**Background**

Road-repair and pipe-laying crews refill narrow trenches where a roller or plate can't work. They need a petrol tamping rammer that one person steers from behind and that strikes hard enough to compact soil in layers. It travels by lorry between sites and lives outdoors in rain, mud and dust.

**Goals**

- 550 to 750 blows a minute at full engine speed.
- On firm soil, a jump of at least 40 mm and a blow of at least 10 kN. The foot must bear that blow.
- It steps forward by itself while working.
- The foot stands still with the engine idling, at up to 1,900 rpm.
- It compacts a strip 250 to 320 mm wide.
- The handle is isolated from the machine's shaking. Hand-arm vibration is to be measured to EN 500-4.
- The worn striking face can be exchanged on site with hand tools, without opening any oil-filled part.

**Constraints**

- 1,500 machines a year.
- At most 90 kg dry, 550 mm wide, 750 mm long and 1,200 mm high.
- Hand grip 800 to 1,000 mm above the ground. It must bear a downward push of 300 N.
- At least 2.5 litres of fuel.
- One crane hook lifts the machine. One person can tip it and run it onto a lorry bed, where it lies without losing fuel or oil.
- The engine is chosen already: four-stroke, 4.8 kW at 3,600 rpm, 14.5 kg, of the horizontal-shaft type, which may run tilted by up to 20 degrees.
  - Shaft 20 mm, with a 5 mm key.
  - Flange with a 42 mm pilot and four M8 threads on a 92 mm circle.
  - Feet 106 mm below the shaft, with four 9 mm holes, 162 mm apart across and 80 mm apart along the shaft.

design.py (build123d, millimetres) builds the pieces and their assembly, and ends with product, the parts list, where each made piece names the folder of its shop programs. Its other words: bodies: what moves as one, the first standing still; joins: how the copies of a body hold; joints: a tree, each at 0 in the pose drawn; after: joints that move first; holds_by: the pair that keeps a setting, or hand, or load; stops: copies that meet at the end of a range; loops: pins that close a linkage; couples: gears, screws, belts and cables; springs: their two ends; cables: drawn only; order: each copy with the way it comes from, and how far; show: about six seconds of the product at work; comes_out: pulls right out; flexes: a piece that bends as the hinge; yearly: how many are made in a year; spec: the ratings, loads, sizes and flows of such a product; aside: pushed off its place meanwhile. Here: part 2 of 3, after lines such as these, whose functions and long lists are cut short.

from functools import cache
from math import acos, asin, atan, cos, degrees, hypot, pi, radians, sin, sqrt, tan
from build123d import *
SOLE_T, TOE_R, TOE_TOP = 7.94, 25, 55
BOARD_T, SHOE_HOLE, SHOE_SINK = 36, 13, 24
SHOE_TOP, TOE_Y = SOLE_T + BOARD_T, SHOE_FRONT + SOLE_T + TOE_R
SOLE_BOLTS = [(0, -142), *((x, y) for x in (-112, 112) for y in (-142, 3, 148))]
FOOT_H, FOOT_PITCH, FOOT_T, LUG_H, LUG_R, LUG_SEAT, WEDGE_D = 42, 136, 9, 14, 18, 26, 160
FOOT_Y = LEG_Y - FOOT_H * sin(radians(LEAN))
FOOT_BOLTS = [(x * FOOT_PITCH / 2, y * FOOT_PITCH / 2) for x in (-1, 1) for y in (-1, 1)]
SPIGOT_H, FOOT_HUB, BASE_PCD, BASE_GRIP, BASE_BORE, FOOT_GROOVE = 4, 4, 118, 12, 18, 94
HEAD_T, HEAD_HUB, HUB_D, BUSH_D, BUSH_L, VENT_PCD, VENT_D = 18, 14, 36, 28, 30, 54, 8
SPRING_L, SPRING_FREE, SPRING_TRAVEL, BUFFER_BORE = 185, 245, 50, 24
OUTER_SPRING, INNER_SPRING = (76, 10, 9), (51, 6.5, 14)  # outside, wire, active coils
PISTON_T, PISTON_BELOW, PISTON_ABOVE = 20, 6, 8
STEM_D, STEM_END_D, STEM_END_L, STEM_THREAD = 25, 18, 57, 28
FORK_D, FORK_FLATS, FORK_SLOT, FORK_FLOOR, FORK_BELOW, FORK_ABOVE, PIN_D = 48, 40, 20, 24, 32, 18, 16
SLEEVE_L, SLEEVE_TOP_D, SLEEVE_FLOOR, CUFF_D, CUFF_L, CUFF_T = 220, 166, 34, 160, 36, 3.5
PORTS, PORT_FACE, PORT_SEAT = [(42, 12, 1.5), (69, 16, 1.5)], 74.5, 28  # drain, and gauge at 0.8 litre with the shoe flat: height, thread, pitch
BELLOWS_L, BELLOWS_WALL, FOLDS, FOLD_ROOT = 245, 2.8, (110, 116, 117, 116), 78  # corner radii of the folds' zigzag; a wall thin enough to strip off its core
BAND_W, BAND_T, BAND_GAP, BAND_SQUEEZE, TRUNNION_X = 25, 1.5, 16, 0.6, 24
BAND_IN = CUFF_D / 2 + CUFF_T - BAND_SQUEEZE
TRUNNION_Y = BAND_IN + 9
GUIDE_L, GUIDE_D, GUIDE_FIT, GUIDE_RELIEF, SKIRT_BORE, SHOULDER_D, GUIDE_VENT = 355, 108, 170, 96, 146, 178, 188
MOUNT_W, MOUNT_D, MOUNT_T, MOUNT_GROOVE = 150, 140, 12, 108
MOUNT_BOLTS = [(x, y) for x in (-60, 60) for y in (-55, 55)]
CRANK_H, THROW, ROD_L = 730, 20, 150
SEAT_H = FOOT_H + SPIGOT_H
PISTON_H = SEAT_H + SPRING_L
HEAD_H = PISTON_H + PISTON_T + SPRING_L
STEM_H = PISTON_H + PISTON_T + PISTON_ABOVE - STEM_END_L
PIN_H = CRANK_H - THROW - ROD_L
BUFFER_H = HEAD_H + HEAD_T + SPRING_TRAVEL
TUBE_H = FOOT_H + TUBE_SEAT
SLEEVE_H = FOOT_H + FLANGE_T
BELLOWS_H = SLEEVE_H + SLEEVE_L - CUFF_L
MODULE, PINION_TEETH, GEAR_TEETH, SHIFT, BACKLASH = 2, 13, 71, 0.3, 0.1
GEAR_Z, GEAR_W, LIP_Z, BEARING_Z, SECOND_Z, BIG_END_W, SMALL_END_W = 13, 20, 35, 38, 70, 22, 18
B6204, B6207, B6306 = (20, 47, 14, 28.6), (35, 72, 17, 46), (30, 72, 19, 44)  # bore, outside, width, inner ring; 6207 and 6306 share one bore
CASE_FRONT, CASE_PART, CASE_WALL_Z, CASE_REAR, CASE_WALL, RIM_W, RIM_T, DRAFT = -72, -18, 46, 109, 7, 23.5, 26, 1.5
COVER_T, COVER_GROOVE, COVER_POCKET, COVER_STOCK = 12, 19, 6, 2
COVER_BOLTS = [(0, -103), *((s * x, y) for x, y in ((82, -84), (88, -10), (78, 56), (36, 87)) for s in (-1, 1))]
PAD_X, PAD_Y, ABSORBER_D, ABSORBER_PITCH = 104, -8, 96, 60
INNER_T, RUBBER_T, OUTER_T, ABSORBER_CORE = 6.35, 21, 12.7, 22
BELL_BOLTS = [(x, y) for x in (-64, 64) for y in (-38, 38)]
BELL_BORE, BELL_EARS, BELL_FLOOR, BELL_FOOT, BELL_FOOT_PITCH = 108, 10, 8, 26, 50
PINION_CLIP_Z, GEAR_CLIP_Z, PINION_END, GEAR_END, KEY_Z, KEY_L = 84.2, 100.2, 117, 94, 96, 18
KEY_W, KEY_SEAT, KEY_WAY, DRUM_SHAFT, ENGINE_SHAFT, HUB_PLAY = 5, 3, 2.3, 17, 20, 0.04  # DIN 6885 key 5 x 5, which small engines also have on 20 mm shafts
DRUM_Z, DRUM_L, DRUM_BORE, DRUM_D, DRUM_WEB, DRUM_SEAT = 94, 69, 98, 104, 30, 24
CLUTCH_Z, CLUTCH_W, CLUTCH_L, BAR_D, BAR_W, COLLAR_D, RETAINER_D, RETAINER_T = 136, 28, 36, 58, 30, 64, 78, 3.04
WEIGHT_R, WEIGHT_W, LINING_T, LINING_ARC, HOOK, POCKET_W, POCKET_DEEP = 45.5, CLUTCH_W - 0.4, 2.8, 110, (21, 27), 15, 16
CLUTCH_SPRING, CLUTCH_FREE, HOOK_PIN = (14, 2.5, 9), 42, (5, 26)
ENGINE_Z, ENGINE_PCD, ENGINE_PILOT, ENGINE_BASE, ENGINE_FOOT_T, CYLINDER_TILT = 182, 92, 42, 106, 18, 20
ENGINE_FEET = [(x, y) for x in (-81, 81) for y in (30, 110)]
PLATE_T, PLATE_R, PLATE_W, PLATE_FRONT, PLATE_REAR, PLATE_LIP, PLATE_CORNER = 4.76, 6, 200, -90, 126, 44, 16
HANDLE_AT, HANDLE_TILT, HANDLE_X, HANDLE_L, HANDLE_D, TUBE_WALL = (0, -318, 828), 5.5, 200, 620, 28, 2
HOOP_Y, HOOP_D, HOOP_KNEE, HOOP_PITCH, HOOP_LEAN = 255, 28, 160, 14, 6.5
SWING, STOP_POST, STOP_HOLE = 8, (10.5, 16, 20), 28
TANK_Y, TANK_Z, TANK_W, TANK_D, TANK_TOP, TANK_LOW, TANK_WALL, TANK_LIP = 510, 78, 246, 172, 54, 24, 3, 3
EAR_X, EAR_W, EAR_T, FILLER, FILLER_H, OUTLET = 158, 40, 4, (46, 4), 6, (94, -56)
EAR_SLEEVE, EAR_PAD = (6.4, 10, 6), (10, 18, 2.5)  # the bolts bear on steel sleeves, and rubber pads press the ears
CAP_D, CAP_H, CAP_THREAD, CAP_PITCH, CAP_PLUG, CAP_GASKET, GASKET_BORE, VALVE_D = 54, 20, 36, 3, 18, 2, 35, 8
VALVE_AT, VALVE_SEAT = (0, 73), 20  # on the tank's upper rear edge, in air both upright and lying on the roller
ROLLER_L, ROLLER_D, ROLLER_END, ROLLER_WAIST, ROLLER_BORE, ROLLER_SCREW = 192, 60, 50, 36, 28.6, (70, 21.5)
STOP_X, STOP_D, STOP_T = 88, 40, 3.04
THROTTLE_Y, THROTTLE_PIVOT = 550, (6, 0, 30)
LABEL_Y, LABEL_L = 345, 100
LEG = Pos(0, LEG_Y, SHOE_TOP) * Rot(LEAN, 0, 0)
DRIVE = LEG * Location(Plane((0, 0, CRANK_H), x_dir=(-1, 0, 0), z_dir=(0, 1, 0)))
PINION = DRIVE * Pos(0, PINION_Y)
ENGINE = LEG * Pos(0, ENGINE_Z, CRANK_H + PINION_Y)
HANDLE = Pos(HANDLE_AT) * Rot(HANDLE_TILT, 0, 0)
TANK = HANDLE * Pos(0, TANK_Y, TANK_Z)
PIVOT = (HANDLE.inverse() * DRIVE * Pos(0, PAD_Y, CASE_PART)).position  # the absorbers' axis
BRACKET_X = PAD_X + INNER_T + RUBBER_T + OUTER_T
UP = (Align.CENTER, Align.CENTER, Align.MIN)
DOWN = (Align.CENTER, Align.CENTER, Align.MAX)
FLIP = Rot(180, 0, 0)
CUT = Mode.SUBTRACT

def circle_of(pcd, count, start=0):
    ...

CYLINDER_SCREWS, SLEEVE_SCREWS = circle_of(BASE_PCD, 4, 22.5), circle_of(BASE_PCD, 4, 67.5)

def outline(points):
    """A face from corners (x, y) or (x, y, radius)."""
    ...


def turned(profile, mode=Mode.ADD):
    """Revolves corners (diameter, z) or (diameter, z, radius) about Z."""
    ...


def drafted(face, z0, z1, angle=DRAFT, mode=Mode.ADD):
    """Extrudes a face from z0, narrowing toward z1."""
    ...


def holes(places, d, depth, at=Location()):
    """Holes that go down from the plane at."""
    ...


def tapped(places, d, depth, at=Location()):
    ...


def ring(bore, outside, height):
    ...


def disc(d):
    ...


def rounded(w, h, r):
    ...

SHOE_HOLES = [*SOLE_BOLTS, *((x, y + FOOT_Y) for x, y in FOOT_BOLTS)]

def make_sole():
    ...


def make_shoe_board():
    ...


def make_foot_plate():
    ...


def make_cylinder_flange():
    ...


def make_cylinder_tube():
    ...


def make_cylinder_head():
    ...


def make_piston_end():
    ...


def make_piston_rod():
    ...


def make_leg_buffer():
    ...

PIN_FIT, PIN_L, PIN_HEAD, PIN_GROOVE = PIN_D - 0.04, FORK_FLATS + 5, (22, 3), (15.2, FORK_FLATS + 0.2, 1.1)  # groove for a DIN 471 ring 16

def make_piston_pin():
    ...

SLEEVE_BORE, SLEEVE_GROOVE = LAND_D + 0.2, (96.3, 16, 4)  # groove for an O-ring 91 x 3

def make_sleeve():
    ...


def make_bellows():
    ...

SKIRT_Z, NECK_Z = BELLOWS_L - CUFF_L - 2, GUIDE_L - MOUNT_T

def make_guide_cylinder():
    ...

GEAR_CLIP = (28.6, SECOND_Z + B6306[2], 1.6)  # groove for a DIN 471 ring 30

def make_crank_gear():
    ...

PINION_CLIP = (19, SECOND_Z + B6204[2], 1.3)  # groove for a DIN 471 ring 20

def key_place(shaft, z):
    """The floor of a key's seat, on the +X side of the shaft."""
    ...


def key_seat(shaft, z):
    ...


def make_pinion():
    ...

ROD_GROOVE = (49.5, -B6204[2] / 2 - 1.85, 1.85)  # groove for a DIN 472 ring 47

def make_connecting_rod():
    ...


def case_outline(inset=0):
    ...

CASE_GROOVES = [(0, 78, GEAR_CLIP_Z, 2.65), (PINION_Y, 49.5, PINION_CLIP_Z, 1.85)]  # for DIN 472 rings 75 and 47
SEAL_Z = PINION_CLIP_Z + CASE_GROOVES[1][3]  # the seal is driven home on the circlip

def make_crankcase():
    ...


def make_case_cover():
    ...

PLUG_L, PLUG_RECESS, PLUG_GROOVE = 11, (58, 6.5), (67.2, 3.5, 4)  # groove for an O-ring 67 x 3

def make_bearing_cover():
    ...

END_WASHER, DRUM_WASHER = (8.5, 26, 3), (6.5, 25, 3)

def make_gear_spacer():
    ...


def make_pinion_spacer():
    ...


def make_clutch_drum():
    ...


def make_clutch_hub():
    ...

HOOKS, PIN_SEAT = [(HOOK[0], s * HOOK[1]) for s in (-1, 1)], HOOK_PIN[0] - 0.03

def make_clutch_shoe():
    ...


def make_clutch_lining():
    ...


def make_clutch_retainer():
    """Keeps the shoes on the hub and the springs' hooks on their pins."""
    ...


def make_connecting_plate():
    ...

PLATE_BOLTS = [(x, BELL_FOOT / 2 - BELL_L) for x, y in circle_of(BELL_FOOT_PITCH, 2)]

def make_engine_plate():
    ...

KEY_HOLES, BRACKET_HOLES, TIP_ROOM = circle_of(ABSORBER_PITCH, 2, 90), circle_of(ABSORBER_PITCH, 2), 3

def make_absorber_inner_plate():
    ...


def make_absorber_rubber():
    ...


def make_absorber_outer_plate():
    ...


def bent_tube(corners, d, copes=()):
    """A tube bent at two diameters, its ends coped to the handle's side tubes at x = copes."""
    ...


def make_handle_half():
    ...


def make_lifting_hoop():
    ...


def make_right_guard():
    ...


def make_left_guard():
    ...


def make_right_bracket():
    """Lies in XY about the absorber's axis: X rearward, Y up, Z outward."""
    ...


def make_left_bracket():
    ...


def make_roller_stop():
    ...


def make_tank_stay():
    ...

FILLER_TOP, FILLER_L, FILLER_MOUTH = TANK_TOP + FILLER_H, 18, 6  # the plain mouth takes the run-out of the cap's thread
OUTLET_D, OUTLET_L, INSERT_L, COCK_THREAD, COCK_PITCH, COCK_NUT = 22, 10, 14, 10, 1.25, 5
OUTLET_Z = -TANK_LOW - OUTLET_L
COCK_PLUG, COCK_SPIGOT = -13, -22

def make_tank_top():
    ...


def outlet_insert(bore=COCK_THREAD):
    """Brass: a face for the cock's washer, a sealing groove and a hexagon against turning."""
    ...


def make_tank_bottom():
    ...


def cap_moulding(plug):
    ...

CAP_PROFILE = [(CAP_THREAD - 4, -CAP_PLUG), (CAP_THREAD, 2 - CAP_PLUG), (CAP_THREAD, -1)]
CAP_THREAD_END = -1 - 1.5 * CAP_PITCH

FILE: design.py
def make_tank_cap():
    with BuildPart() as part:
        add(cap_moulding(CAP_THREAD + 0.6))
        turned([*CAP_PROFILE, (CAP_THREAD + 4, -1), (CAP_THREAD + 4, -CAP_PLUG)], CUT)
    return part.part

def roller_form(room=False):
    """The roller about X, or the room in it."""
    end, step = ROLLER_L / 2, ROLLER_L / 2 - ROLLER_END
    half = [(ROLLER_WAIST, step), (ROLLER_D, step + 2, 7), (ROLLER_D, end - 2, 7), (ROLLER_BORE, end), (ROLLER_BORE, end + 20)]
    if room:
        half = [(ROLLER_BORE, step + 3), (ROLLER_D - 7, step + 5.5, 4), (ROLLER_D - 7, end - 5.5, 4), (ROLLER_BORE, end - 3.5), (ROLLER_BORE, end + 20)]
    with BuildPart() as part:
        turned([(0, -end - 20), *((d, -z, *r) for d, z, *r in half[::-1]), *half, (0, end + 20)])
    return Rot(0, 90, 0) * part.part


ROLLER_CLEAR, ROLLER_PILOT = ([(x * ROLLER_SCREW[0], y * ROLLER_SCREW[1]) for x in (-1, 1)] for y in (1, -1))


def roller_bosses():
    with BuildPart() as part:
        for places, d in ((ROLLER_CLEAR, 13), (ROLLER_PILOT, 9)):
            for place in places:
                drafted(Pos(place) * disc(d), 0, ROLLER_D / 2, -1)
    return part.part


def roller_pilots():
    return [Solid.make_cone(1.75, 1.55, 17.5, Plane(place)) for place in ROLLER_PILOT]


def make_roller_half():
    with BuildPart() as part:
        add(roller_form())
        add(roller_form(True) - roller_bosses(), mode=CUT)
        split(bisect_by=Plane.XY)
        add(roller_pilots(), mode=CUT)
        for place in ROLLER_CLEAR:
            drafted(Pos(place) * disc(4.5), 0, 4, -1, CUT)
            drafted(Pos(place) * disc(8.6), 4, ROLLER_D / 2, -1, CUT)
    return part.part


# ---------------------------------------------------------------- bought parts and coil springs

HEXAGON = {6: (10, 4), 8: (13, 5.3), 10: (16, 6.4)}  # ISO 4017: across flats, height


def hexagon(flats, z0, z1):
    with BuildSketch(mode=Mode.PRIVATE) as sketch:
        RegularPolygon(flats / 2, 6, major_radius=False)
    return extrude(sketch.sketch.moved(Location((0, 0, z0))), z1 - z0, mode=Mode.PRIVATE)


@cache
def bolt(d, length, flats=None, height=None):
    flats, height = (flats, height) if flats else HEXAGON[d]
    with BuildPart() as part:
        add(hexagon(flats, 0, height))
        Cylinder(d / 2, length, align=DOWN)
    return part.part


@cache
def cap_screw(d, length):
    with BuildPart() as part:
        Cylinder({6: 5, 8: 6.5, 10: 8}[d], d, align=UP)
        Cylinder(d / 2, length, align=DOWN)
        add(hexagon({6: 5, 8: 6, 10: 8}[d], 0.45 * d, d), mode=CUT)
    return part.part


@cache
def sunk_bolt(length):
    with BuildPart() as part:
        turned([(0, 0), (SHOE_SINK, 0), (12, 6 - SHOE_SINK / 2), (12, -length), (0, -length)])
        add(hexagon(8, -4.5, 0), mode=CUT)
    return part.part


@cache
def locknut(d):
    flats, body, height = {6: (10, 5.2, 7), 8: (13, 6.8, 9.2), 12: (18, 10.8, 14.4), 18: (27, 15, 18.5)}[d]
    with BuildPart() as part:
        add(hexagon(flats, 0, body))
        Cylinder(0.46 * flats, height, align=UP)
        Hole(d / 2)
    return part.part


def tapping_screw():
    with BuildPart() as part:
        turned([(0, 3.4), (5.2, 3.4), (8, 2), (8, 0), (4.2, 0), (4.2, -12.6), (0.8, -16), (0, -16)])
    return part.part


def coil(spring, length):
    return ring(spring[0] - 2 * spring[1], spring[0], length)


def make_clutch_spring():
    """Each hook's eye takes a pin."""
    return coil(CLUTCH_SPRING, HOOK_L) - [Pos(0, 0, z) * Rot(90, 0, 0) * Cylinder(HOOK_PIN[0] / 2, 20) for z in (HOOK_L / 2 - HOOK[0], HOOK_L / 2 + HOOK[0])]


@cache
def inner_ring(size):
    return ring(size[0], size[3], size[2])


@cache
def outer_ring(size):
    return ring(size[3] + 0.6, size[1], size[2])


def o_ring(bore):
    return Torus(bore / 2 + 1.5, 1.5)


def cover_seal():
    path = case_outline(COVER_GROOVE).outer_wire()
    return sweep(Plane(path @ 0, z_dir=path % 0) * Circle(1.5), path)


@cache
def circlip(bore, outside, t):
    """At its mean width, without the lugs."""
    return ring(bore, outside, t) - Pos(outside / 2, 0) * Box(outside, bore / 6, 10)


def key():
    return extrude(rounded(KEY_L, KEY_W, 2.49), KEY_W)


def band_clamp():
    """Drawn tight into the cuff; its bolt passes through the two trunnions at the back."""
    with BuildPart() as part:
        add(Pos(0, 0, -BAND_W / 2) * ring(2 * BAND_IN, 2 * (BAND_IN + BAND_T), BAND_W))
        Box(BAND_GAP, CUFF_D, BAND_W, align=(Align.CENTER, Align.MIN, Align.CENTER), mode=CUT)
        for s in (-1, 1):
            extrude(Pos(s * (TRUNNION_X - 8), BAND_IN + 8) * rounded(16, 18, 2), BAND_W / 2 - 2, both=True)
        holes([(0, 0)], 8.5, 2 * TRUNNION_X, Pos(TRUNNION_X, TRUNNION_Y) * Rot(0, 90, 0))
    return part.part


def oil_gauge():
    return bolt(16, 12, 22, 8) + ring(12, 18, 9.5)


SHAFT_TIP, ENGINE_KEY_Z = CLUTCH_Z + 1, CLUTCH_Z + 14


def engine_shaft():
    with BuildPart() as part:
        turned([(0, SHAFT_TIP), (ENGINE_SHAFT, SHAFT_TIP), (ENGINE_SHAFT, CLUTCH_Z + CLUTCH_L), (25, CLUTCH_Z + CLUTCH_L), (25, ENGINE_Z + 40), (0, ENGINE_Z + 40)])
        key_seat(ENGINE_SHAFT, ENGINE_KEY_Z)
        tapped([(0, 0)], 8, 20, Pos(0, 0, SHAFT_TIP) * FLIP)
    return part.part


def block(x, y, z, r):
    """A box between pairs of coordinates, its edges rounded."""
    with BuildPart() as part:
        with Locations((x[0], y[0], z[0])):
            Box(x[1] - x[0], y[1] - y[0], z[1] - z[0], align=Align.MIN)
        fillet(part.edges(), r)
    return part.part


def post(d, z0, z1):
    return Solid.make_cylinder(d / 2, z1 - z0, Plane.XY.offset(z0))


REARWARD = Rot(-90, 0, 0)
MUFFLER_X, MUFFLER_Z, AIR_CLEANER, THROTTLE_SCREWS = (-50, 146), 132, (130, 80, 108), circle_of(42, 2)
STARTER = Pos(0, 200) * Rot(0, -90, 0) * Pos(0, 0, 76) * Rot(-55, 0, 0)  # the cord leaves rearward and to the left, behind the guard and under the rear bar
BARREL = Pos(0, 64) * Rot(0, 90 - CYLINDER_TILT, 0)


def engine():
    with BuildPart() as part:
        add([block((-70, 70), (6, 126), (-96, 68), 14), block((-95, 95), (14, 126), (-ENGINE_BASE, ENGINE_FOOT_T - ENGINE_BASE), 2)])
        add([REARWARD * post(116, 0, 10), REARWARD * post(ENGINE_PILOT, -4, 4)])
        add([BARREL * p for p in (post(76, 0, 150), block((-44, 44), (-50, 50), (142, 174), 8), block((-28, 28), (-36, 36), (160, 198), 12))])
        for s in range(53, 120, 9):  # cooling fins
            extrude(BARREL * Pos(0, 0, s) * rounded(112, 122, 14), 3)
        add([BARREL * Pos(x, y, 174) * bolt(6, 1) for x in (-34, 34) for y in (-40, 40)])
        add([Pos(60, 70, -78) * Rot(0, 55, 0) * p for p in (post(26, 0, 40), block((-3, 3), (-12, 12), (30, 56), 2))])  # oil filler
        add([block((-42, 32), (0, 11), (62, MUFFLER_Z), 3), *(Pos(x, 0, 80) * Rot(90, 0, 0) * bolt(d, 1) for x, d in ((-30, 6), (-8, 10), (20, 6)))])  # muffler bracket
        add([bent_tube([(128, 40, 56), (128, -20, 56), (128, -20, MUFFLER_Z)], 22), Pos(60, 2, 108) * Rot(0, 118, 0) * post(10, -36, 64)])  # exhaust pipe and its stay
        add([BARREL * Pos(0, -24, 160) * Rot(0, 90, 0) * p for p in (hexagon(21, 40, 52), post(18, 52, 72))])  # spark plug and cap
        add([block((126, 170), (106, 184), (30, 74), 8), Pos(152, 146) * post(40, 8, 40)])  # carburettor and float bowl
        add(Pos(164, 116, 62) * Rot(0, 30, 0) * block((0, 34), (-2, 2), (-5, 5), 1.5))  # choke lever
        add([block((116, 156), (64, 124), (50, 100), 8), Pos(AIR_CLEANER[:2]) * post(40, 90, AIR_CLEANER[2])])  # intake duct
        holes([(0, 0)], 25.2, 44.2, Pos(0, -4) * Rot(90, 0, 0))
        tapped(circle_of(ENGINE_PCD, 4, 45), 8, 20, Rot(90, 0, 0))
        holes(ENGINE_FEET, 9, ENGINE_FOOT_T, Pos(0, 0, ENGINE_FOOT_T - ENGINE_BASE))
    return part.part


def muffler():
    with BuildPart() as part:
        guard = outline([(-52, MUFFLER_Z, 6), (8, MUFFLER_Z, 6), (8, 194, 14), (-38, 214, 14), (-59, 176, 70)])
        extrude(Plane.YZ.offset(MUFFLER_X[0]) * guard, MUFFLER_X[1] - MUFFLER_X[0])
        extrude(Plane.YZ.offset(MUFFLER_X[0] - 4) * Face(guard.outer_wire().offset_2d(-3)), MUFFLER_X[1] - MUFFLER_X[0] + 8)  # the box's end caps stand out of the guard
        add([Pos(x, -55, 166) * Rot(90, 0, 0) * bolt(6, 1, 8, 6) for x in (MUFFLER_X[0] + 22, MUFFLER_X[1] - 22)])
    return part.part


def fan_cover():
    with BuildPart() as part:
        extrude(Plane.XZ.offset(-126) * outline([(-104, -100, 80), (124, -100, 90), (124, 44, 20), (30, 98, 50), (-104, 98, 80)]), -56)
        fillet(part.edges().group_by(Axis.Y)[-1], 10)
        add(REARWARD * Solid.make_cone(90, 78, 42, Plane.XY.offset(180)))  # recoil starter
        shroud = outline([(14, 100), (14, 180, 16), (70, 180, 60), (134, 126, 20), (134, 100)])  # over the top, ribbed
        extrude(Plane.YZ.offset(-72) * shroud, 132)
        add(block((-72, 28), (14, 140), (68, 110), 3))
        for x in range(-68, 56, 24):
            extrude(Plane.YZ.offset(x) * Pos(0, 4) * shroud, 4)
        add([Rot(0, a, 0) * block((42, 68), (219, 230), (-3.5, 3.5), 1) for a in range(0, 360, 20)], mode=CUT)
        add([STARTER * p for p in (post(18, -12, 22), post(12, 22, 50), block((-36, 36), (-9, 9), (46, 62), 6))])  # cord guide and grip
    return part.part


def air_cleaner():
    with BuildPart() as part:
        turned([(0, 0), (40, 0), (40, 14), (74, 14), (74, 24), (68, 24), (66, 62, 22), (0, 62)])
    return part.part


def throttle_strap():
    """The lower half of the control's collar, about the side tube's axis."""
    with BuildPart() as part:
        extrude(Plane.XZ * outline([(-27, -1), (-27, -9), (-15, -9), (-9, -19, 8), (9, -19, 8), (15, -9), (27, -9), (27, -1)]), 11, both=True)
        add(REARWARD * post(HANDLE_D, -11, 11), mode=CUT)
        holes(THROTTLE_SCREWS, 6.6, 10)
    return part.part


def throttle_base():
    x, y, z = THROTTLE_PIVOT
    with BuildPart() as part:
        extrude(Plane.XZ * outline([(-27, 1), (27, 1), (27, 17, 4), (x, 19), (x, z + 13, 3), (-12, z + 13, 5), (-12, 19), (-27, 17, 4)]), 11, both=True)
        add(REARWARD * post(HANDLE_D, -11, 11), mode=CUT)
        holes(THROTTLE_SCREWS, 6, 13, Pos(0, 0, 1) * FLIP)
        holes([(0, 0)], 8, 10, Pos(THROTTLE_PIVOT) * Rot(0, 90, 0))
    return part.part


def throttle_lever():
    with BuildPart() as part:
        add([Rot(0, 90, 0) * post(20, 0, 8), Rot(0, 90, 0) * post(7.9, -9, 0)])
        add([block((1, 7), (0, 44), (-5, 5), 2), Pos(4, 38) * Rot(0, 0, -20) * block((-7, 7), (0, 46), (-8, 8), 6)])
    return part.part


def slope_label():
    """Lies round the upper side of the handle's side tube."""
    with BuildPart() as part:
        add(REARWARD * ring(HANDLE_D, HANDLE_D + 0.6, LABEL_L))
        split(bisect_by=Plane.XY.offset(2))
    return part.part


def vent_valve():
    """Shut at rest: it lets air in as the fuel falls and vapour out at 0.1 bar, so a tank on its side holds its fuel."""
    with BuildPart() as part:
        turned([(0, 7), (13, 7, 3), (13, 3), (VALVE_D, 3), (VALVE_D, 0), (VALVE_D + 1.4, 0), (VALVE_D - 2, -6), (0, -6)])
    return part.part


def fuel_cock():
    spigot = Pos(0, 0, COCK_SPIGOT) * Rot(0, 90, 0)
    with BuildPart() as part:
        add([post(COCK_THREAD, -COCK_NUT - 2, INSERT_L + 1), block((-8, 8), (-8, 8), (COCK_SPIGOT - 5, -COCK_NUT - 1.5), 2), spigot * post(7, 0, 24)])
        add([post(4, COCK_SPIGOT - 2, INSERT_L + 1), spigot * post(4, 0, 24)], mode=CUT)
        holes([(0, 0)], 10, 14.5, Pos(0, -8, COCK_PLUG) * Rot(90, 0, 0))
    return part.part


def cock_lever():
    with BuildPart() as part:
        add([REARWARD * post(9.95, -12, 6), block((-4, 4), (-15, -10), (-16, 6), 2)])
        Hole(2)
    return part.part


def at(frame, x=0, y=0, z=0):
    return list((frame * Pos(x, y, z)).position)


def way(frame, x, y, z):
    return list(Vector(at(frame, x, y, z)) - frame.position)


SHOE_BOLT_TOP = [Pos(x, y, SHOE_TOP) for x, y in SOLE_BOLTS] + [Pos(x, y + FOOT_Y, SHOE_TOP + LUG_H) for x, y in FOOT_BOLTS]

BANDS = [LEG * Pos(0, 0, BELLOWS_H + z) for z in (CUFF_L / 2, BELLOWS_L - CUFF_L / 2)]

SPRING_SEATS = [SEAT_H, PISTON_H + PISTON_T]
CRANK = DRIVE * Rot(0, 0, -90)
BIG_END = DRIVE * Pos(0, -THROW)
SHAFT = PINION * Rot(0, 0, 90 + 180 / PINION_TEETH)
WEIGHTS = [PINION * Pos(0, 0, CLUTCH_Z + 0.2) * Rot(0, 0, a) for a in (0, 180)]
HOOK_L, HOOK_Z = 2 * HOOK[0] + HOOK_PIN[0] + 2, CLUTCH_Z + 0.2 + POCKET_DEEP / 2
PLATE = ENGINE * Pos(0, 0, -ENGINE_BASE)
PADS = [HANDLE * Location(Plane((s * PAD_X, PIVOT.Y, PIVOT.Z), x_dir=(0, s, 0), z_dir=(s, 0, 0))) for s in (1, -1)]
ROLLERS = [HANDLE, HANDLE * FLIP]
CAP = TANK * Pos(*FILLER, FILLER_TOP)
COCK = TANK * Pos(*OUTLET, OUTLET_Z - 1.2)
THROTTLE = HANDLE * Pos(HANDLE_X, THROTTLE_Y)
PORT_PLACES = [LEG * Pos(0, PORT_FACE, SLEEVE_H + z) * REARWARD for z, d, pitch in PORTS]

if __name__ == "__main__":
    band, weight, lining, half, roller, stay = band_clamp(), make_clutch_shoe(), make_clutch_lining(), make_handle_half(), make_roller_half(), make_tank_stay()
    stop, inner, rubber, outer = make_roller_stop(), make_absorber_inner_plate(), make_absorber_rubber(), make_absorber_outer_plate()
    assembly = Compound(children=[
        Pos() * make_sole(),  # Sole-1
        Pos(0, 0, SOLE_T) * make_shoe_board(),  # Shoe board-1
        *[Pos(p) * FLIP * sunk_bolt(65) for p in SHOE_HOLES[:7]],  # Sole bolt
        *[Pos(p) * FLIP * sunk_bolt(80) for p in SHOE_HOLES[7:]],  # Foot bolt
        *[p * ring(13, 24, 2.5) for p in SHOE_BOLT_TOP],  # Shoe washer
        *[p * Pos(0, 0, 2.5) * locknut(12) for p in SHOE_BOLT_TOP],  # Shoe nut
        Pos(0, FOOT_Y, SHOE_TOP) * make_foot_plate(),  # Foot plate-1
        LEG * Pos(0, 0, FOOT_H - 0.8) * o_ring(FOOT_GROOVE - 3),  # Leg O-ring-1
        LEG * Pos(0, 0, SLEEVE_H + SLEEVE_GROOVE[1] + 2) * o_ring(FOOT_GROOVE - 3),  # Leg O-ring-2
        *[LEG * Pos(*p, FOOT_H - BASE_GRIP) * FLIP * cap_screw(10, 25) for p in CYLINDER_SCREWS],  # Cylinder screw with thread lock
        *[LEG * Pos(*p, FOOT_H - BASE_GRIP) * FLIP * cap_screw(10, 45) for p in SLEEVE_SCREWS],  # Sleeve screw with thread lock
        LEG * Pos(0, 0, FOOT_H) * make_cylinder_flange(),  # Cylinder flange-1
        LEG * Pos(0, 0, TUBE_H) * make_cylinder_tube(),  # Cylinder tube-1
        LEG * Pos(0, 0, HEAD_H) * make_cylinder_head(),  # Cylinder head-1
        LEG * Pos(0, 0, HEAD_H + HEAD_T - BUSH_L) * ring(STEM_D, BUSH_D + 0.04, BUSH_L),  # Rod bush-1
        *[LEG * Pos(0, 0, z) * coil(OUTER_SPRING, SPRING_L) for z in SPRING_SEATS],  # Outer spring
        *[LEG * Pos(0, 0, z) * coil(INNER_SPRING, SPRING_L) for z in SPRING_SEATS],  # Inner spring
        LEG * Pos(0, 0, PISTON_H) * make_piston_end(),  # Piston end-1
        LEG * Pos(0, 0, PISTON_H - PISTON_BELOW) * FLIP * locknut(18),  # Piston nut-1
        LEG * Pos(0, 0, STEM_H) * make_piston_rod(),  # Piston rod-1
        LEG * Pos(0, 0, BUFFER_H) * make_leg_buffer(),  # Leg buffer-1
        LEG * Pos(0, -FORK_FLATS / 2, PIN_H) * REARWARD * make_piston_pin(),  # Piston pin-1
        LEG * Pos(0, PIN_GROOVE[1] - FORK_FLATS / 2 + 0.05, PIN_H) * REARWARD * circlip(PIN_GROOVE[0], 20, 1),  # Pin circlip-1
        LEG * Pos(0, 0, SLEEVE_H) * make_sleeve(),  # Sleeve-1
        PORT_PLACES[0] * ring(12.2, 18, 1.5),  # Plug seal-1
        PORT_PLACES[0] * Pos(0, 0, 1.5) * bolt(12, 12, 17, 6),  # Drain plug-1
        PORT_PLACES[1] * ring(16.2, 22, 1.5),  # Gauge seal-1
        PORT_PLACES[1] * Pos(0, 0, 1.5) * oil_gauge(),  # Oil gauge-1
        LEG * Pos(0, 0, BELLOWS_H) * make_bellows(),  # Bellows-1
        *[p * band for p in BANDS],  # Clamp band
        *[p * Pos(TRUNNION_X, TRUNNION_Y) * Rot(0, 90, 0) * cap_screw(8, 60) for p in BANDS],  # Clamp screw
        *[p * Pos(-TRUNNION_X, TRUNNION_Y) * Rot(0, -90, 0) * locknut(8) for p in BANDS],  # Clamp nut
        LEG * Pos(0, 0, BELLOWS_H) * make_guide_cylinder(),  # Guide cylinder-1
        LEG * Pos(0, 0, BELLOWS_H + GUIDE_L + 0.8) * o_ring(MOUNT_GROOVE - 3),  # Guide O-ring-1
        *[LEG * Pos(*p, BELLOWS_H + NECK_Z) * FLIP * cap_screw(10, 30) for p in MOUNT_BOLTS],  # Guide bolt with thread lock
        DRIVE * make_crankcase(),  # Crankcase-1
        DRIVE * Pos(0, 0, CASE_FRONT) * make_case_cover(),  # Case cover-1
        DRIVE * Pos(0, 0, CASE_FRONT - 0.8) * cover_seal(),  # Cover O-ring-1
        *[DRIVE * Pos(*p, CASE_FRONT - COVER_T) * FLIP * bolt(6, 25) for p in COVER_BOLTS],  # Cover bolt with thread lock
        BIG_END * make_connecting_rod(),  # Connecting rod-1
        *[p * inner_ring(B6204) for p in (BIG_END * Pos(0, 0, -B6204[2] / 2), PINION * Pos(0, 0, BEARING_Z), PINION * Pos(0, 0, SECOND_Z))],  # Inner ring 6204
        *[p * outer_ring(B6204) for p in (BIG_END * Pos(0, 0, -B6204[2] / 2), PINION * Pos(0, 0, BEARING_Z), PINION * Pos(0, 0, SECOND_Z))],  # Outer ring 6204
        *[p * circlip(41, ROD_GROOVE[0], 1.75) for p in (BIG_END * Pos(0, 0, ROD_GROOVE[1] + 0.05), PINION * Pos(0, 0, PINION_CLIP_Z + 0.05))],  # Bore circlip 47
        BIG_END * Pos(0, 0, -B6204[2] / 2) * FLIP * ring(*END_WASHER),  # End washer-1
        BIG_END * Pos(0, 0, -B6204[2] / 2 - END_WASHER[2]) * FLIP * bolt(8, 16),  # End bolt with thread lock-1
        CRANK * make_crank_gear(),  # Crank gear-1
        DRIVE * Pos(0, 0, BEARING_Z) * inner_ring(B6207),  # Inner ring 6207-1
        DRIVE * Pos(0, 0, BEARING_Z) * outer_ring(B6207),  # Outer ring 6207-1
        DRIVE * Pos(0, 0, BEARING_Z + B6207[2]) * make_gear_spacer(),  # Gear spacer-1
        DRIVE * Pos(0, 0, SECOND_Z) * inner_ring(B6306),  # Inner ring 6306-1
        DRIVE * Pos(0, 0, SECOND_Z) * outer_ring(B6306),  # Outer ring 6306-1
        DRIVE * Pos(0, 0, GEAR_CLIP[1] + 0.05) * circlip(GEAR_CLIP[0], 36, 1.5),  # Shaft circlip-1
        DRIVE * Pos(0, 0, GEAR_CLIP_Z - PLUG_L) * make_bearing_cover(),  # Bearing cover-1
        DRIVE * Pos(0, 0, GEAR_CLIP_Z - PLUG_L + PLUG_GROOVE[1] + 2) * o_ring(67),  # Bearing cover O-ring-1
        DRIVE * Pos(0, 0, GEAR_CLIP_Z + 0.05) * circlip(65, CASE_GROOVES[0][1], 2.5),  # Bore circlip 75-1
        SHAFT * make_pinion(),  # Pinion-1
        PINION * Pos(0, 0, BEARING_Z + B6204[2]) * make_pinion_spacer(),  # Pinion spacer-1
        PINION * Pos(0, 0, PINION_CLIP[1] + 0.05) * circlip(PINION_CLIP[0], 23.5, 1.2),  # Pinion circlip-1
        PINION * Pos(0, 0, SEAL_Z) * ring(*B6204[:2], 6),  # Oil seal-1
        SHAFT * key_place(DRUM_SHAFT, KEY_Z) * key(),  # Key-1
        SHAFT * Pos(0, 0, DRUM_Z) * make_clutch_drum(),  # Clutch drum-1
        PINION * Pos(0, 0, DRUM_Z + DRUM_SEAT) * ring(*DRUM_WASHER),  # Drum washer-1
        PINION * Pos(0, 0, DRUM_Z + DRUM_SEAT + DRUM_WASHER[2]) * bolt(6, 16),  # Drum bolt with thread lock-1
        PINION * engine_shaft(),  # Engine shaft-1
        PINION * key_place(ENGINE_SHAFT, ENGINE_KEY_Z) * key(),  # Key-2
        PINION * Pos(0, 0, CLUTCH_Z) * make_clutch_hub(),  # Clutch hub-1
        *[p * weight for p in WEIGHTS],  # Clutch shoe
        *[p * lining for p in WEIGHTS],  # Clutch lining
        *[p * Pos(*q, WEIGHT_W - HOOK_PIN[1]) * post(HOOK_PIN[0], 0, HOOK_PIN[1]) for p in WEIGHTS for q in HOOKS],  # Spring pin
        *[PINION * Pos(-HOOK_L / 2, y, HOOK_Z) * Rot(0, 90, 0) * Rot(0, 0, 90) * make_clutch_spring() for x, y in HOOKS],  # Clutch spring
        PINION * Pos(0, 0, CLUTCH_Z - RETAINER_T) * make_clutch_retainer(),  # Clutch retainer-1
        PINION * Pos(0, 0, CLUTCH_Z - RETAINER_T) * FLIP * bolt(8, 16),  # End bolt with thread lock-2
        PINION * Pos(0, 0, CASE_REAR) * make_connecting_plate(),  # Connecting plate-1
        *[PINION * Pos(*p, CASE_REAR + BELL_EARS) * bolt(10, 30) for p in BELL_BOLTS],  # Bell bolt with thread lock
        *[PINION * Pos(*p, ENGINE_Z - BELL_FLOOR) * FLIP * cap_screw(8, 25) for p in circle_of(ENGINE_PCD, 4, 45)],  # Flange screw with thread lock
        ENGINE * engine(),  # Engine-1
        ENGINE * muffler(),  # Muffler-1
        ENGINE * fan_cover(),  # Fan cover-1
        ENGINE * Pos(AIR_CLEANER) * air_cleaner(),  # Air cleaner-1
        PLATE * make_engine_plate(),  # Engine plate-1
        *[PLATE * Pos(*p, -PLATE_T) * FLIP * bolt(10, 25) for p in PLATE_BOLTS],  # Plate bolt with thread lock
        *[PLATE * Pos(*p, -PLATE_T) * FLIP * bolt(8, 40) for p in ENGINE_FEET],  # Engine bolt
        *[PLATE * Pos(*p, ENGINE_FOOT_T) * ring(8.4, 16, 1.6) for p in ENGINE_FEET],  # Engine washer
        *[PLATE * Pos(*p, ENGINE_FOOT_T + 1.6) * locknut(8) for p in ENGINE_FEET],  # Engine nut
        *[p * inner for p in PADS],  # Absorber inner plate
        *[p * Pos(0, 0, INNER_T) * rubber for p in PADS],  # Absorber rubber
        *[p * Pos(0, 0, INNER_T + RUBBER_T) * outer for p in PADS],  # Absorber outer plate
        *[p * Pos(*q, INNER_T) * ring(*STOP_POST) for p in PADS for q in KEY_HOLES],  # Stop post
        *[p * Pos(*q, INNER_T + STOP_POST[2]) * cap_screw(10, 45) for p in PADS for q in KEY_HOLES],  # Absorber screw with thread lock
        *[p * Pos(*q, BRACKET_X - PAD_X + PLATE_T) * ring(10.5, 20, 2) for p in PADS for q in BRACKET_HOLES],  # Bracket washer
        *[p * Pos(*q, BRACKET_X - PAD_X + PLATE_T + 2) * cap_screw(10, 20) for p in PADS for q in BRACKET_HOLES],  # Bracket screw with thread lock
        PADS[0] * Pos(0, 0, BRACKET_X - PAD_X) * make_right_bracket(),  # Right bracket-1
        PADS[1] * Pos(0, 0, BRACKET_X - PAD_X) * make_left_bracket(),  # Left bracket-1
        HANDLE * half,  # Handle half-1
        HANDLE * Pos(0, HANDLE_L) * Rot(0, 0, 180) * half,  # Handle half-2
        HANDLE * Pos(0, HOOP_Y) * make_lifting_hoop(),  # Lifting hoop-1
        HANDLE * make_right_guard(),  # Right guard-1
        HANDLE * make_left_guard(),  # Left guard-1
        *[HANDLE * Pos(0, TANK_Y) * Rot(0, 0, a) * stay for a in (0, 180)],  # Tank stay
        *[HANDLE * Rot(0, s * 90, 0) * Pos(0, 0, STOP_X) * stop for s in (-1, 1)],  # Roller stop
        *[p * roller for p in ROLLERS],  # Roller half
        *[p * Pos(*q, 4) * tapping_screw() for p in ROLLERS for q in ROLLER_CLEAR],  # Roller screw
        TANK * make_tank_top(),  # Tank top-1
        TANK * make_tank_bottom(),  # Tank bottom-1
        TANK * Pos(*OUTLET, OUTLET_Z) * outlet_insert(),  # Outlet insert-1
        *[TANK * Pos(x, 0) * ring(*EAR_SLEEVE) for x in (EAR_X, -EAR_X)],  # Tank sleeve
        *[TANK * Pos(x, 0, EAR_T - 0.25) * ring(*EAR_PAD) for x in (EAR_X, -EAR_X)],  # Tank pad
        *[TANK * Pos(x, 0, EAR_SLEEVE[2]) * ring(6.4, 18, 1.6) for x in (EAR_X, -EAR_X)],  # Tank washer
        *[TANK * Pos(x, 0, EAR_SLEEVE[2] + 1.6) * bolt(6, 25) for x in (EAR_X, -EAR_X)],  # Tank bolt
        *[TANK * Pos(x, 0, -PLATE_T) * FLIP * locknut(6) for x in (EAR_X, -EAR_X)],  # Tank nut
        CAP * ring(GASKET_BORE, CAP_D, CAP_GASKET),  # Cap gasket-1
        TANK * Pos(*VALVE_AT, FILLER_TOP - TANK_WALL) * vent_valve(),  # Vent valve-1
        CAP * Pos(0, 0, CAP_GASKET - 0.3) * make_tank_cap(),  # Tank cap-1
        COCK * Pos(0, 0, -0.15) * ring(COCK_THREAD + 0.2, 16, 1.5),  # Cock washer-1
        COCK * Pos(0, 0, -COCK_NUT) * (hexagon(16, 0, COCK_NUT) - post(COCK_THREAD, 0, COCK_NUT)),  # Cock nut-1
        COCK * fuel_cock(),  # Fuel cock-1
        COCK * Pos(0, 0, COCK_PLUG) * cock_lever(),  # Cock lever-1
        THROTTLE * throttle_base(),  # Throttle base-1
        THROTTLE * Pos(THROTTLE_PIVOT) * Rot(15, 0, 0) * throttle_lever(),  # Throttle lever-1

        THROTTLE * throttle_strap(),  # Throttle strap-1
        *[THROTTLE * Pos(*p, -9) * FLIP * cap_screw(6, 20) for p in THROTTLE_SCREWS],  # Throttle screw with thread lock
        HANDLE * Pos(-HANDLE_X, LABEL_Y) * slope_label(),  # Slope label-1
    ])


def copies(name, count=1, first=1):
    return [f"{name}-{k}" for k in range(first, first + count)]


def made(material, finish, *names, **more):
    return {n: {"folder": n.lower().replace(" ", "_"), "material": material, "finish": finish, **more} for n in names}

def bought(name, finish="zinc steel", **more):
    return {"bought": name, "finish": finish, **more}


def thread(male, d, pitch, z0, z1, x=0, y=0):
    return {"male": male, "d": d, "pitch": pitch, "from": [x, y, z0], "to": [x, y, z1]}


def put(names, direction=None, travel=60):
    return {"put": names.split(", ") if isinstance(names, str) else names, **({"from": direction, "travel": travel} if direction else {})}


def each(names, direction, travel=60):
    return [put(n, direction, travel) for n in names]


def sideways(name, first, places, direction, travel):
    """Copies that come in from their own side, then along their axis."""
    return [{"put": [f"{name}-{k}"], "path": [[travel * c for c in direction], [200 if x > 0 else -200, 0, 0]]} for k, (x, y) in enumerate(places, first)]


def bearing(size, k=1):
    return [f"Inner ring {size}-{k}", f"Outer ring {size}-{k}"]


RISE, FALL, BACK, FORE = way(LEG, 0, 0, 1), way(LEG, 0, 0, -1), way(LEG, 0, 1, 0), way(LEG, 0, -1, 0)
RIGHT, LEFT, ABOVE, BELOW = [1, 0, 0], [-1, 0, 0], [0, 0, 1], [0, 0, -1]
OVER, UNDER = way(HANDLE, 0, 0, 1), way(HANDLE, 0, 0, -1)
PAINT, FRAME = "#e8791a paint", "black paint"
MOTOR = "petrol engine, four-stroke, 4.8 kW at 3600 rpm, recoil start"
WELDED = ["Handle half-1", "Handle half-2", "Lifting hoop-1", "Right bracket-1", "Left bracket-1", "Right guard-1", "Left guard-1", *copies("Tank stay", 2), *copies("Roller stop", 2)]
BLOWS = GEAR_TEETH / PINION_TEETH
BLOW_JOULES = 155  # 1.7 kW at 660 blows a minute
GUIDE_DOWN = {n: way(LEG, 0, 0, -60) for n in ("Guide cylinder-1", "Clamp band-2", "Clamp screw-2", "Clamp nut-2")}
CLUTCH_GAP = DRUM_BORE / 2 - WEIGHT_R - LINING_T

product = {
    "name": "Petrol tamping rammer",
    "yearly": 1500,
    "pieces": {
        **made("wear steel 450 HB", FRAME, "Sole"),
        **made("plywood", "beech", "Shoe board"),
        # The foundry solution treats and ages the aluminium castings to T6 before they are machined
        **made("aluminium A356", PAINT, "Foot plate", "Sleeve", "Crankcase", "Case cover", "Connecting plate"),
        **made("cast iron", PAINT, "Guide cylinder"),
        **made("structural steel S355", "blackened steel", "Cylinder flange", "Cylinder tube", "Cylinder head"),
        # The leg springs are of oil-tempered CrSi wire (EN 10270-2 VDSiCr)
        **made("spring steel", "blackened steel", "Outer spring", "Inner spring", "Clutch spring"),
        **made("alloy steel 42CrMo4", "steel", "Piston rod", threads=[thread(True, STEM_END_D, 1.5, 0, STEM_THREAD)]),
        **made("case-hardening steel 16MnCr5", "steel", "Piston pin", "Crank gear", "Pinion"),
        **made("steel C45", "steel", "Piston end", "Clutch drum", "Clutch hub"),
        **made("sintered steel", "steel", "Clutch shoe"),
        **made("mild steel S235", "steel", "Gear spacer", "Pinion spacer"),
        **made("aluminium 6061-T6", "aluminium", "Connecting rod", "Bearing cover"),
        **made("bakelite", "brown plastic", "Clutch lining"),  # a fibre-filled phenolic compound with a friction of 0.35 to 0.4
        **made("mild steel S235", "zinc steel", "Clutch retainer", "Absorber inner plate", "Absorber outer plate"),
        **made("TPU", "black rubber", "Bellows"),  # oil-proof polyurethane of 95 Shore A, whose folds keep their shape on the air shut in the leg
        **made("rubber NBR", "black rubber", "Leg buffer"),
        **made("rubber NR", "black rubber", "Absorber rubber"),  # 70 Shore A
        **made("mild steel S235", FRAME, "Engine plate", "Handle half", "Lifting hoop", "Right guard", "Left guard", "Right bracket", "Left bracket", "Tank stay", "Roller stop"),
        **made("HDPE", "black plastic", "Roller half"),
        **made("HDPE", "black plastic", "Tank cap", threads=[thread(True, CAP_THREAD, CAP_PITCH, -CAP_PLUG, CAP_THREAD_END)]),
        **made("HDPE", "#e8791a plastic", "Tank top", threads=[thread(False, CAP_THREAD, CAP_PITCH, FILLER_TOP - FILLER_MOUTH, FILLER_TOP - FILLER_L, *FILLER)]),
        **made("HDPE", "#e8791a plastic", "Tank bottom"),
        "Sole bolt": bought("DIN 7991 M12x65 countersunk screw", threads=[thread(True, 12, 1.75, -6, -65)]),
        "Foot bolt": bought("DIN 7991 M12x80 countersunk screw", threads=[thread(True, 12, 1.75, -6, -80)]),
        "Piston nut": bought("DIN 985 M18x1.5 nylon-insert nut", threads=[thread(False, 18, 1.5, 0, 15)]),
        "Drain plug": bought("DIN 7604 M12x1.5 plug", threads=[thread(True, 12, 1.5, 0, -12)]),
        "Oil gauge": bought("oil sight glass M16x1.5", "brass", threads=[thread(True, 16, 1.5, 0, -12)]),
        **{n: bought(b) for n, b in {
            "Shoe washer": "ISO7089 M12", "Shoe nut": "ISO7040 M12", "Cylinder screw with thread lock": "ISO4762 M10x25", "Sleeve screw with thread lock": "ISO4762 M10x45",
            "Clamp band": "DIN 3017-3 hinge-bolt clamp 162-174 x 25", "Clamp screw": "ISO4762 M8x60", "Clamp nut": "ISO7040 M8",
            "Guide bolt with thread lock": "ISO4762 M10x30", "Cover bolt with thread lock": "ISO4017 M6x25",
            "End bolt with thread lock": "ISO4017 M8x16", "End washer": "thick washer 8.5 x 26 x 3", "Drum bolt with thread lock": "ISO4017 M6x16", "Drum washer": "thick washer 6.5 x 25 x 3",
            "Bell bolt with thread lock": "ISO4017 M10x30", "Flange screw with thread lock": "ISO4762 M8x25",
            "Plate bolt with thread lock": "ISO4017 M10x25", "Engine bolt": "ISO4017 M8x40", "Engine washer": "ISO7089 M8", "Engine nut": "ISO7040 M8",
            "Absorber screw with thread lock": "ISO4762 M10x45", "Stop post": "steel spacer 10.5 x 16 x 20", "Bracket washer": "ISO7089 M10", "Bracket screw with thread lock": "ISO4762 M10x20", "Roller screw": "TAPPING 4.2x16",
            "Tank sleeve": "steel spacer 6.4 x 10 x 6", "Cock nut": "ISO4035 M10x1.25", "Tank washer": "ISO 7093 washer M6", "Tank bolt": "ISO4017 M6x25", "Tank nut": "ISO7040 M6", "Throttle screw with thread lock": "ISO4762 M6x20"}.items()},
        **{n: bought(b, "steel") for n, b in {
            "Spring pin": "ISO2338 5x26", "Key": "DIN 6885 key 5x5x18", "Inner ring 6204": "BEARING 6204", "Outer ring 6204": "BEARING 6204",
            "Inner ring 6207": "ball bearing 6207", "Outer ring 6207": "ball bearing 6207", "Inner ring 6306": "ball bearing 6306", "Outer ring 6306": "ball bearing 6306"}.items()},
        **{n: bought(b, "blackened steel", material="spring steel", flexible=True) for n, b in {
            "Pin circlip": "DIN 471 circlip 16", "Pinion circlip": "DIN 471 circlip 20", "Shaft circlip": "DIN 471 circlip 30", "Bore circlip 47": "DIN 472 circlip 47", "Bore circlip 75": "DIN 472 circlip 75"}.items()},
        **{n: bought(b, "black rubber", material="rubber NBR") for n, b in {
            "Leg O-ring": "ORING 91x3", "Guide O-ring": "ORING 105x3", "Bearing cover O-ring": "ORING 67x3", "Cover O-ring": "O-ring 185 x 3, NBR",
            "Oil seal": "pressure shaft seal 20 x 47 x 6, 5 bar", "Tank pad": "rubber washer 10 x 18 x 2.5", "Cap gasket": "flat gasket 35 x 54 x 2", "Cock washer": "flat gasket 10 x 16 x 1.5"}.items()},
        "Vent valve": bought("two-way tank vent valve for an 8 mm hole, opens at 0.002 bar inward and 0.1 bar outward", "black rubber", material="rubber FKM"),
        "Slope label": bought("self-adhesive polyurethane film label 100 x 40, printed: never leave standing on a slope", "#f2c500 plastic", material="TPU"),
        "Outlet insert": bought("mould-in tank insert M10x1.25 x 14", "brass", material="brass C360", threads=[thread(False, COCK_THREAD, COCK_PITCH, 0, INSERT_L)]),
        "Plug seal": bought("DIN 7603 sealing ring 12 x 18", "copper", material="copper"),
        "Gauge seal": bought("DIN 7603 sealing ring 16 x 22", "copper", material="copper"),
        "Rod bush": bought("wrapped bronze bush 25 x 28 x 30", "bronze", material="phosphor bronze"),
        "Engine": bought(MOTOR, "aluminium", material="aluminium A380", grams=11000,
                         threads=[{"male": False, "d": 8, "pitch": 1.25, "from": [x, 0, z], "to": [x, 20, z]} for x, z in circle_of(ENGINE_PCD, 4, 45)]),
        "Engine shaft": bought(MOTOR, "steel", threads=[thread(False, 8, 1.25, SHAFT_TIP, SHAFT_TIP + 20)]),
        "Muffler": bought(MOTOR, "dark grey paint", material="steel DC01", grams=1400),
        "Fan cover": bought(MOTOR, FRAME, material="steel DC01", grams=1700),
        "Air cleaner": bought(MOTOR, "black plastic", material="PP", grams=400),
        "Fuel cock": bought("fuel cock M10x1.25 with strainer", "zinc", material="zinc", threads=[thread(True, COCK_THREAD, COCK_PITCH, -COCK_NUT - 1.5, INSERT_L + 1)]),
        "Cock lever": bought("fuel cock M10x1.25 with strainer", "black plastic", material="acetal (POM)"),
        "Throttle base": bought("friction throttle control for 28 mm tube", "dark grey paint", material="aluminium A380", threads=[thread(False, 6, 1, 1, 14, *p) for p in THROTTLE_SCREWS]),
        "Throttle strap": bought("strap of the throttle control, 28 mm", "dark grey paint", material="aluminium A380"),
        "Throttle lever": bought("friction throttle control for 28 mm tube", "#c0281e plastic", material="PA6-GF30"),
    },
    "bodies": {
        "case": ["Crankcase-1"],
        # Springs, bellows and absorber rubbers each span two bodies and are counted with one
        "foot": ["Sole-1", "Shoe board-1", *copies("Sole bolt", 7), *copies("Foot bolt", 4), *copies("Shoe washer", 11), *copies("Shoe nut", 11), "Foot plate-1",
                 *copies("Leg O-ring", 2), *copies("Cylinder screw with thread lock", 4), *copies("Sleeve screw with thread lock", 4), "Cylinder flange-1", "Cylinder tube-1", "Cylinder head-1", "Rod bush-1",
                 *copies("Outer spring", 2), *copies("Inner spring", 2), "Sleeve-1", "Plug seal-1", "Drain plug-1", "Gauge seal-1", "Oil gauge-1",
                 "Bellows-1", "Clamp band-1", "Clamp screw-1", "Clamp nut-1"],
        "piston": ["Piston rod-1", "Leg buffer-1", "Piston end-1", "Piston nut-1", "Piston pin-1", "Pin circlip-1"],
        "rod": ["Connecting rod-1", "Outer ring 6204-1", "Bore circlip 47-1"],
        "crank": ["Crank gear-1", "Inner ring 6204-1", "End washer-1", "End bolt with thread lock-1", "Inner ring 6207-1", "Gear spacer-1", "Inner ring 6306-1", "Shaft circlip-1"],
        "pinion": ["Pinion-1", *copies("Inner ring 6204", 2, 2), "Pinion spacer-1", "Pinion circlip-1", "Key-1", "Clutch drum-1", "Drum washer-1", "Drum bolt with thread lock-1"],
        "engine shaft": ["Engine shaft-1", "Key-2", "Clutch hub-1", "Clutch retainer-1", "End bolt with thread lock-2", *copies("Clutch spring", 2)],
        **{f"clutch shoe {k}": [f"Clutch shoe-{k}", f"Clutch lining-{k}", *copies("Spring pin", 2, 2 * k - 1)] for k in (1, 2)},
        "handle": [*WELDED, *copies("Absorber rubber", 2), *copies("Absorber outer plate", 2), *copies("Bracket washer", 4), *copies("Bracket screw with thread lock", 4), "Tank top-1", "Tank bottom-1",
                   *copies("Tank sleeve", 2), *copies("Tank pad", 2), *copies("Tank washer", 2), *copies("Tank bolt", 2), *copies("Tank nut", 2), "Outlet insert-1", "Cock washer-1", "Cock nut-1", "Fuel cock-1",
                   "Throttle base-1", "Throttle strap-1", *copies("Throttle screw with thread lock", 2), "Vent valve-1", "Slope label-1"],
        "roller": [*copies("Roller half", 2), *copies("Roller screw", 4)],
        "throttle lever": ["Throttle lever-1"],
        "cock lever": ["Cock lever-1"],
        "cap": ["Tank cap-1", "Cap gasket-1"],
    },
    "joins": [
        # MIG fillet and butt welds; the tank's halves are hot-plate welded
        *([a, b, "weld"] for a, b in [
            ("Cylinder tube-1", "Cylinder flange-1"), ("Cylinder head-1", "Cylinder tube-1"), ("Handle half-2", "Handle half-1"), ("Lifting hoop-1", "Handle half-1"),
            ("Right bracket-1", "Handle half-1"), ("Left bracket-1", "Handle half-1"), ("Right guard-1", "Right bracket-1"), ("Left guard-1", "Left bracket-1"),
            ("Right guard-1", "Handle half-2"), ("Left guard-1", "Handle half-2"), ("Tank stay-1", "Handle half-2"), ("Tank stay-2", "Handle half-2"),
            ("Roller stop-1", "Handle half-1"), ("Roller stop-2", "Handle half-1"), ("Tank top-1", "Tank bottom-1")]),
        # The cap's gasket is stretched over its plug, and the buffer over the piston rod
        *([a, b, "press"] for a, b in [
            ("Cap gasket-1", "Tank cap-1"), ("Leg buffer-1", "Piston rod-1"), ("Rod bush-1", "Cylinder head-1"),
            ("Outer ring 6204-1", "Connecting rod-1"), ("Inner ring 6204-1", "Crank gear-1"), ("Inner ring 6207-1", "Crank gear-1"),
            ("Inner ring 6306-1", "Crank gear-1"), ("Inner ring 6204-2", "Pinion-1"), ("Inner ring 6204-3", "Pinion-1"), ("Outer ring 6204-2", "Crankcase-1"),
            ("Outer ring 6204-3", "Crankcase-1"), ("Outer ring 6207-1", "Crankcase-1"), ("Outer ring 6306-1", "Crankcase-1"), ("Oil seal-1", "Crankcase-1"),
            *((f"Spring pin-{k}", f"Clutch shoe-{(k + 1) // 2}") for k in (1, 2, 3, 4))]),
        *([a, b, "snap"] for a, b in [("Pin circlip-1", "Piston pin-1"), ("Bore circlip 47-1", "Connecting rod-1"), ("Bore circlip 47-2", "Crankcase-1"),
                                      ("Shaft circlip-1", "Crank gear-1"), ("Bore circlip 75-1", "Crankcase-1"), ("Pinion circlip-1", "Pinion-1"), ("Vent valve-1", "Tank top-1")]),
        *([f"Clutch lining-{k}", f"Clutch shoe-{k}", "glue"] for k in (1, 2)),  # hot-cured phenolic bond
        ["Slope label-1", "Handle half-2", "glue"],
        *([f"Absorber rubber-{k}", f"Absorber {side} plate-{k}", "overmould"] for k in (1, 2) for side in ("inner", "outer")),
        ["Tank bottom-1", "Outlet insert-1", "overmould"],
        # Clamp band-2 likewise clamps the bellows' upper cuff to the guide cylinder, in another body
        ["Clamp band-1", "Bellows-1", "clamp"], ["Throttle base-1", "Handle half-2", "clamp"], ["Throttle strap-1", "Handle half-2", "clamp"],
    ],
    "joints": [
        {"name": "engine", "type": "hinge", "on": "case", "moves": "engine shaft", "at": at(ENGINE), "axis": BACK, "after": {"clutch 1": CLUTCH_GAP, "clutch 2": CLUTCH_GAP}},
        *({"name": f"clutch {k}", "type": "slide", "on": "engine shaft", "moves": f"clutch shoe {k}", "at": at(p), "axis": way(p, 1, 0, 0), "range": [0, CLUTCH_GAP]} for k, p in enumerate(WEIGHTS, 1)),
        {"name": "pinion", "type": "hinge", "on": "case", "moves": "pinion", "at": at(PINION, z=SECOND_Z), "axis": BACK},
        {"name": "crank", "type": "hinge", "on": "case", "moves": "crank", "at": at(DRIVE, z=SECOND_Z), "axis": BACK},
        {"name": "big end", "type": "hinge", "on": "crank", "moves": "rod", "at": at(BIG_END), "axis": BACK},
        {"name": "stroke", "type": "slide", "on": "case", "moves": "piston", "at": at(LEG, z=PIN_H), "axis": RISE, "range": [0, 2 * THROW]},
        {"name": "leg springs", "type": "slide", "on": "piston", "moves": "foot", "at": at(LEG, z=HEAD_H), "axis": RISE, "range": [-2 * THROW, SPRING_TRAVEL], "holds_by": "load", "after": {"engine": 180 * BLOWS}},
        # Both rubbers twist alike, and give in shear as well
        {"name": "absorbers", "type": "hinge", "on": "case", "moves": "handle", "at": at(HANDLE, 0, PIVOT.Y, PIVOT.Z), "axis": RIGHT, "range": [-SWING, SWING], "flexes": "Absorber rubber-1"},
        {"name": "roller", "type": "hinge", "on": "handle", "moves": "roller", "at": at(HANDLE), "axis": RIGHT},
        {"name": "throttle", "type": "hinge", "on": "handle", "moves": "throttle lever", "at": at(THROTTLE, *THROTTLE_PIVOT), "axis": RIGHT, "range": [0, 60], "holds_by": ["Throttle base-1", "Throttle lever-1"]},
        {"name": "fuel cock", "type": "hinge", "on": "handle", "moves": "cock lever", "at": at(COCK, z=COCK_PLUG), "axis": way(COCK, 0, 1, 0), "range": [0, 90], "holds_by": ["Fuel cock-1", "Cock lever-1"]},
        {"name": "cap", "type": "screw", "on": "handle", "moves": "cap", "at": at(CAP), "axis": OVER, "pitch": CAP_PITCH, "range": [0, 1440], "comes_out": True},
    ],
    "stops": [
        *({"joint": f"clutch {k}", "at": end, "between": pair} for k in (1, 2)
          for end, pair in ((0, [f"Clutch shoe-{k}", "Clutch hub-1"]), (CLUTCH_GAP, [f"Clutch lining-{k}", "Clutch drum-1"]))),
        *({"joint": "absorbers", "at": end, "between": ["Absorber rubber-2", "Absorber screw with thread lock-3"]} for end in (-SWING, SWING)),
        {"joint": "leg springs", "at": SPRING_TRAVEL, "between": ["Cylinder head-1", "Leg buffer-1"]},
    ],
    "loops": [{"between": ["rod", "piston"], "at": at(LEG, z=PIN_H), "axis": BACK}],
    "couples": [
        {"follows": "pinion", "drive": "engine", "ratio": 1, "between": ["Clutch drum-1", "Clutch lining-1"], "friction": True},
        {"follows": "crank", "drive": "pinion", "ratio": -1 / BLOWS, "between": ["Crank gear-1", "Pinion-1"]},
    ],
    "springs": [
        *({"copy": f"{n} spring-1", "from": ["foot", at(LEG, z=SEAT_H)], "to": ["piston", at(LEG, z=PISTON_H)]} for n in ("Outer", "Inner")),
        *({"copy": f"{n} spring-2", "from": ["foot", at(LEG, z=HEAD_H)], "to": ["piston", at(LEG, z=PISTON_H + PISTON_T)]} for n in ("Outer", "Inner")),
        *({"copy": f"Clutch spring-{k}", "from": ["clutch shoe 2", at(PINION, -HOOK_L / 2, y, HOOK_Z)], "to": ["clutch shoe 1", at(PINION, HOOK_L / 2, y, HOOK_Z)]} for k, (x, y) in enumerate(HOOKS, 1)),
        {"copy": "Bellows-1", "from": ["foot", at(LEG, z=BELLOWS_H)], "to": ["case", at(LEG, z=BELLOWS_H + BELLOWS_L)]},
    ],
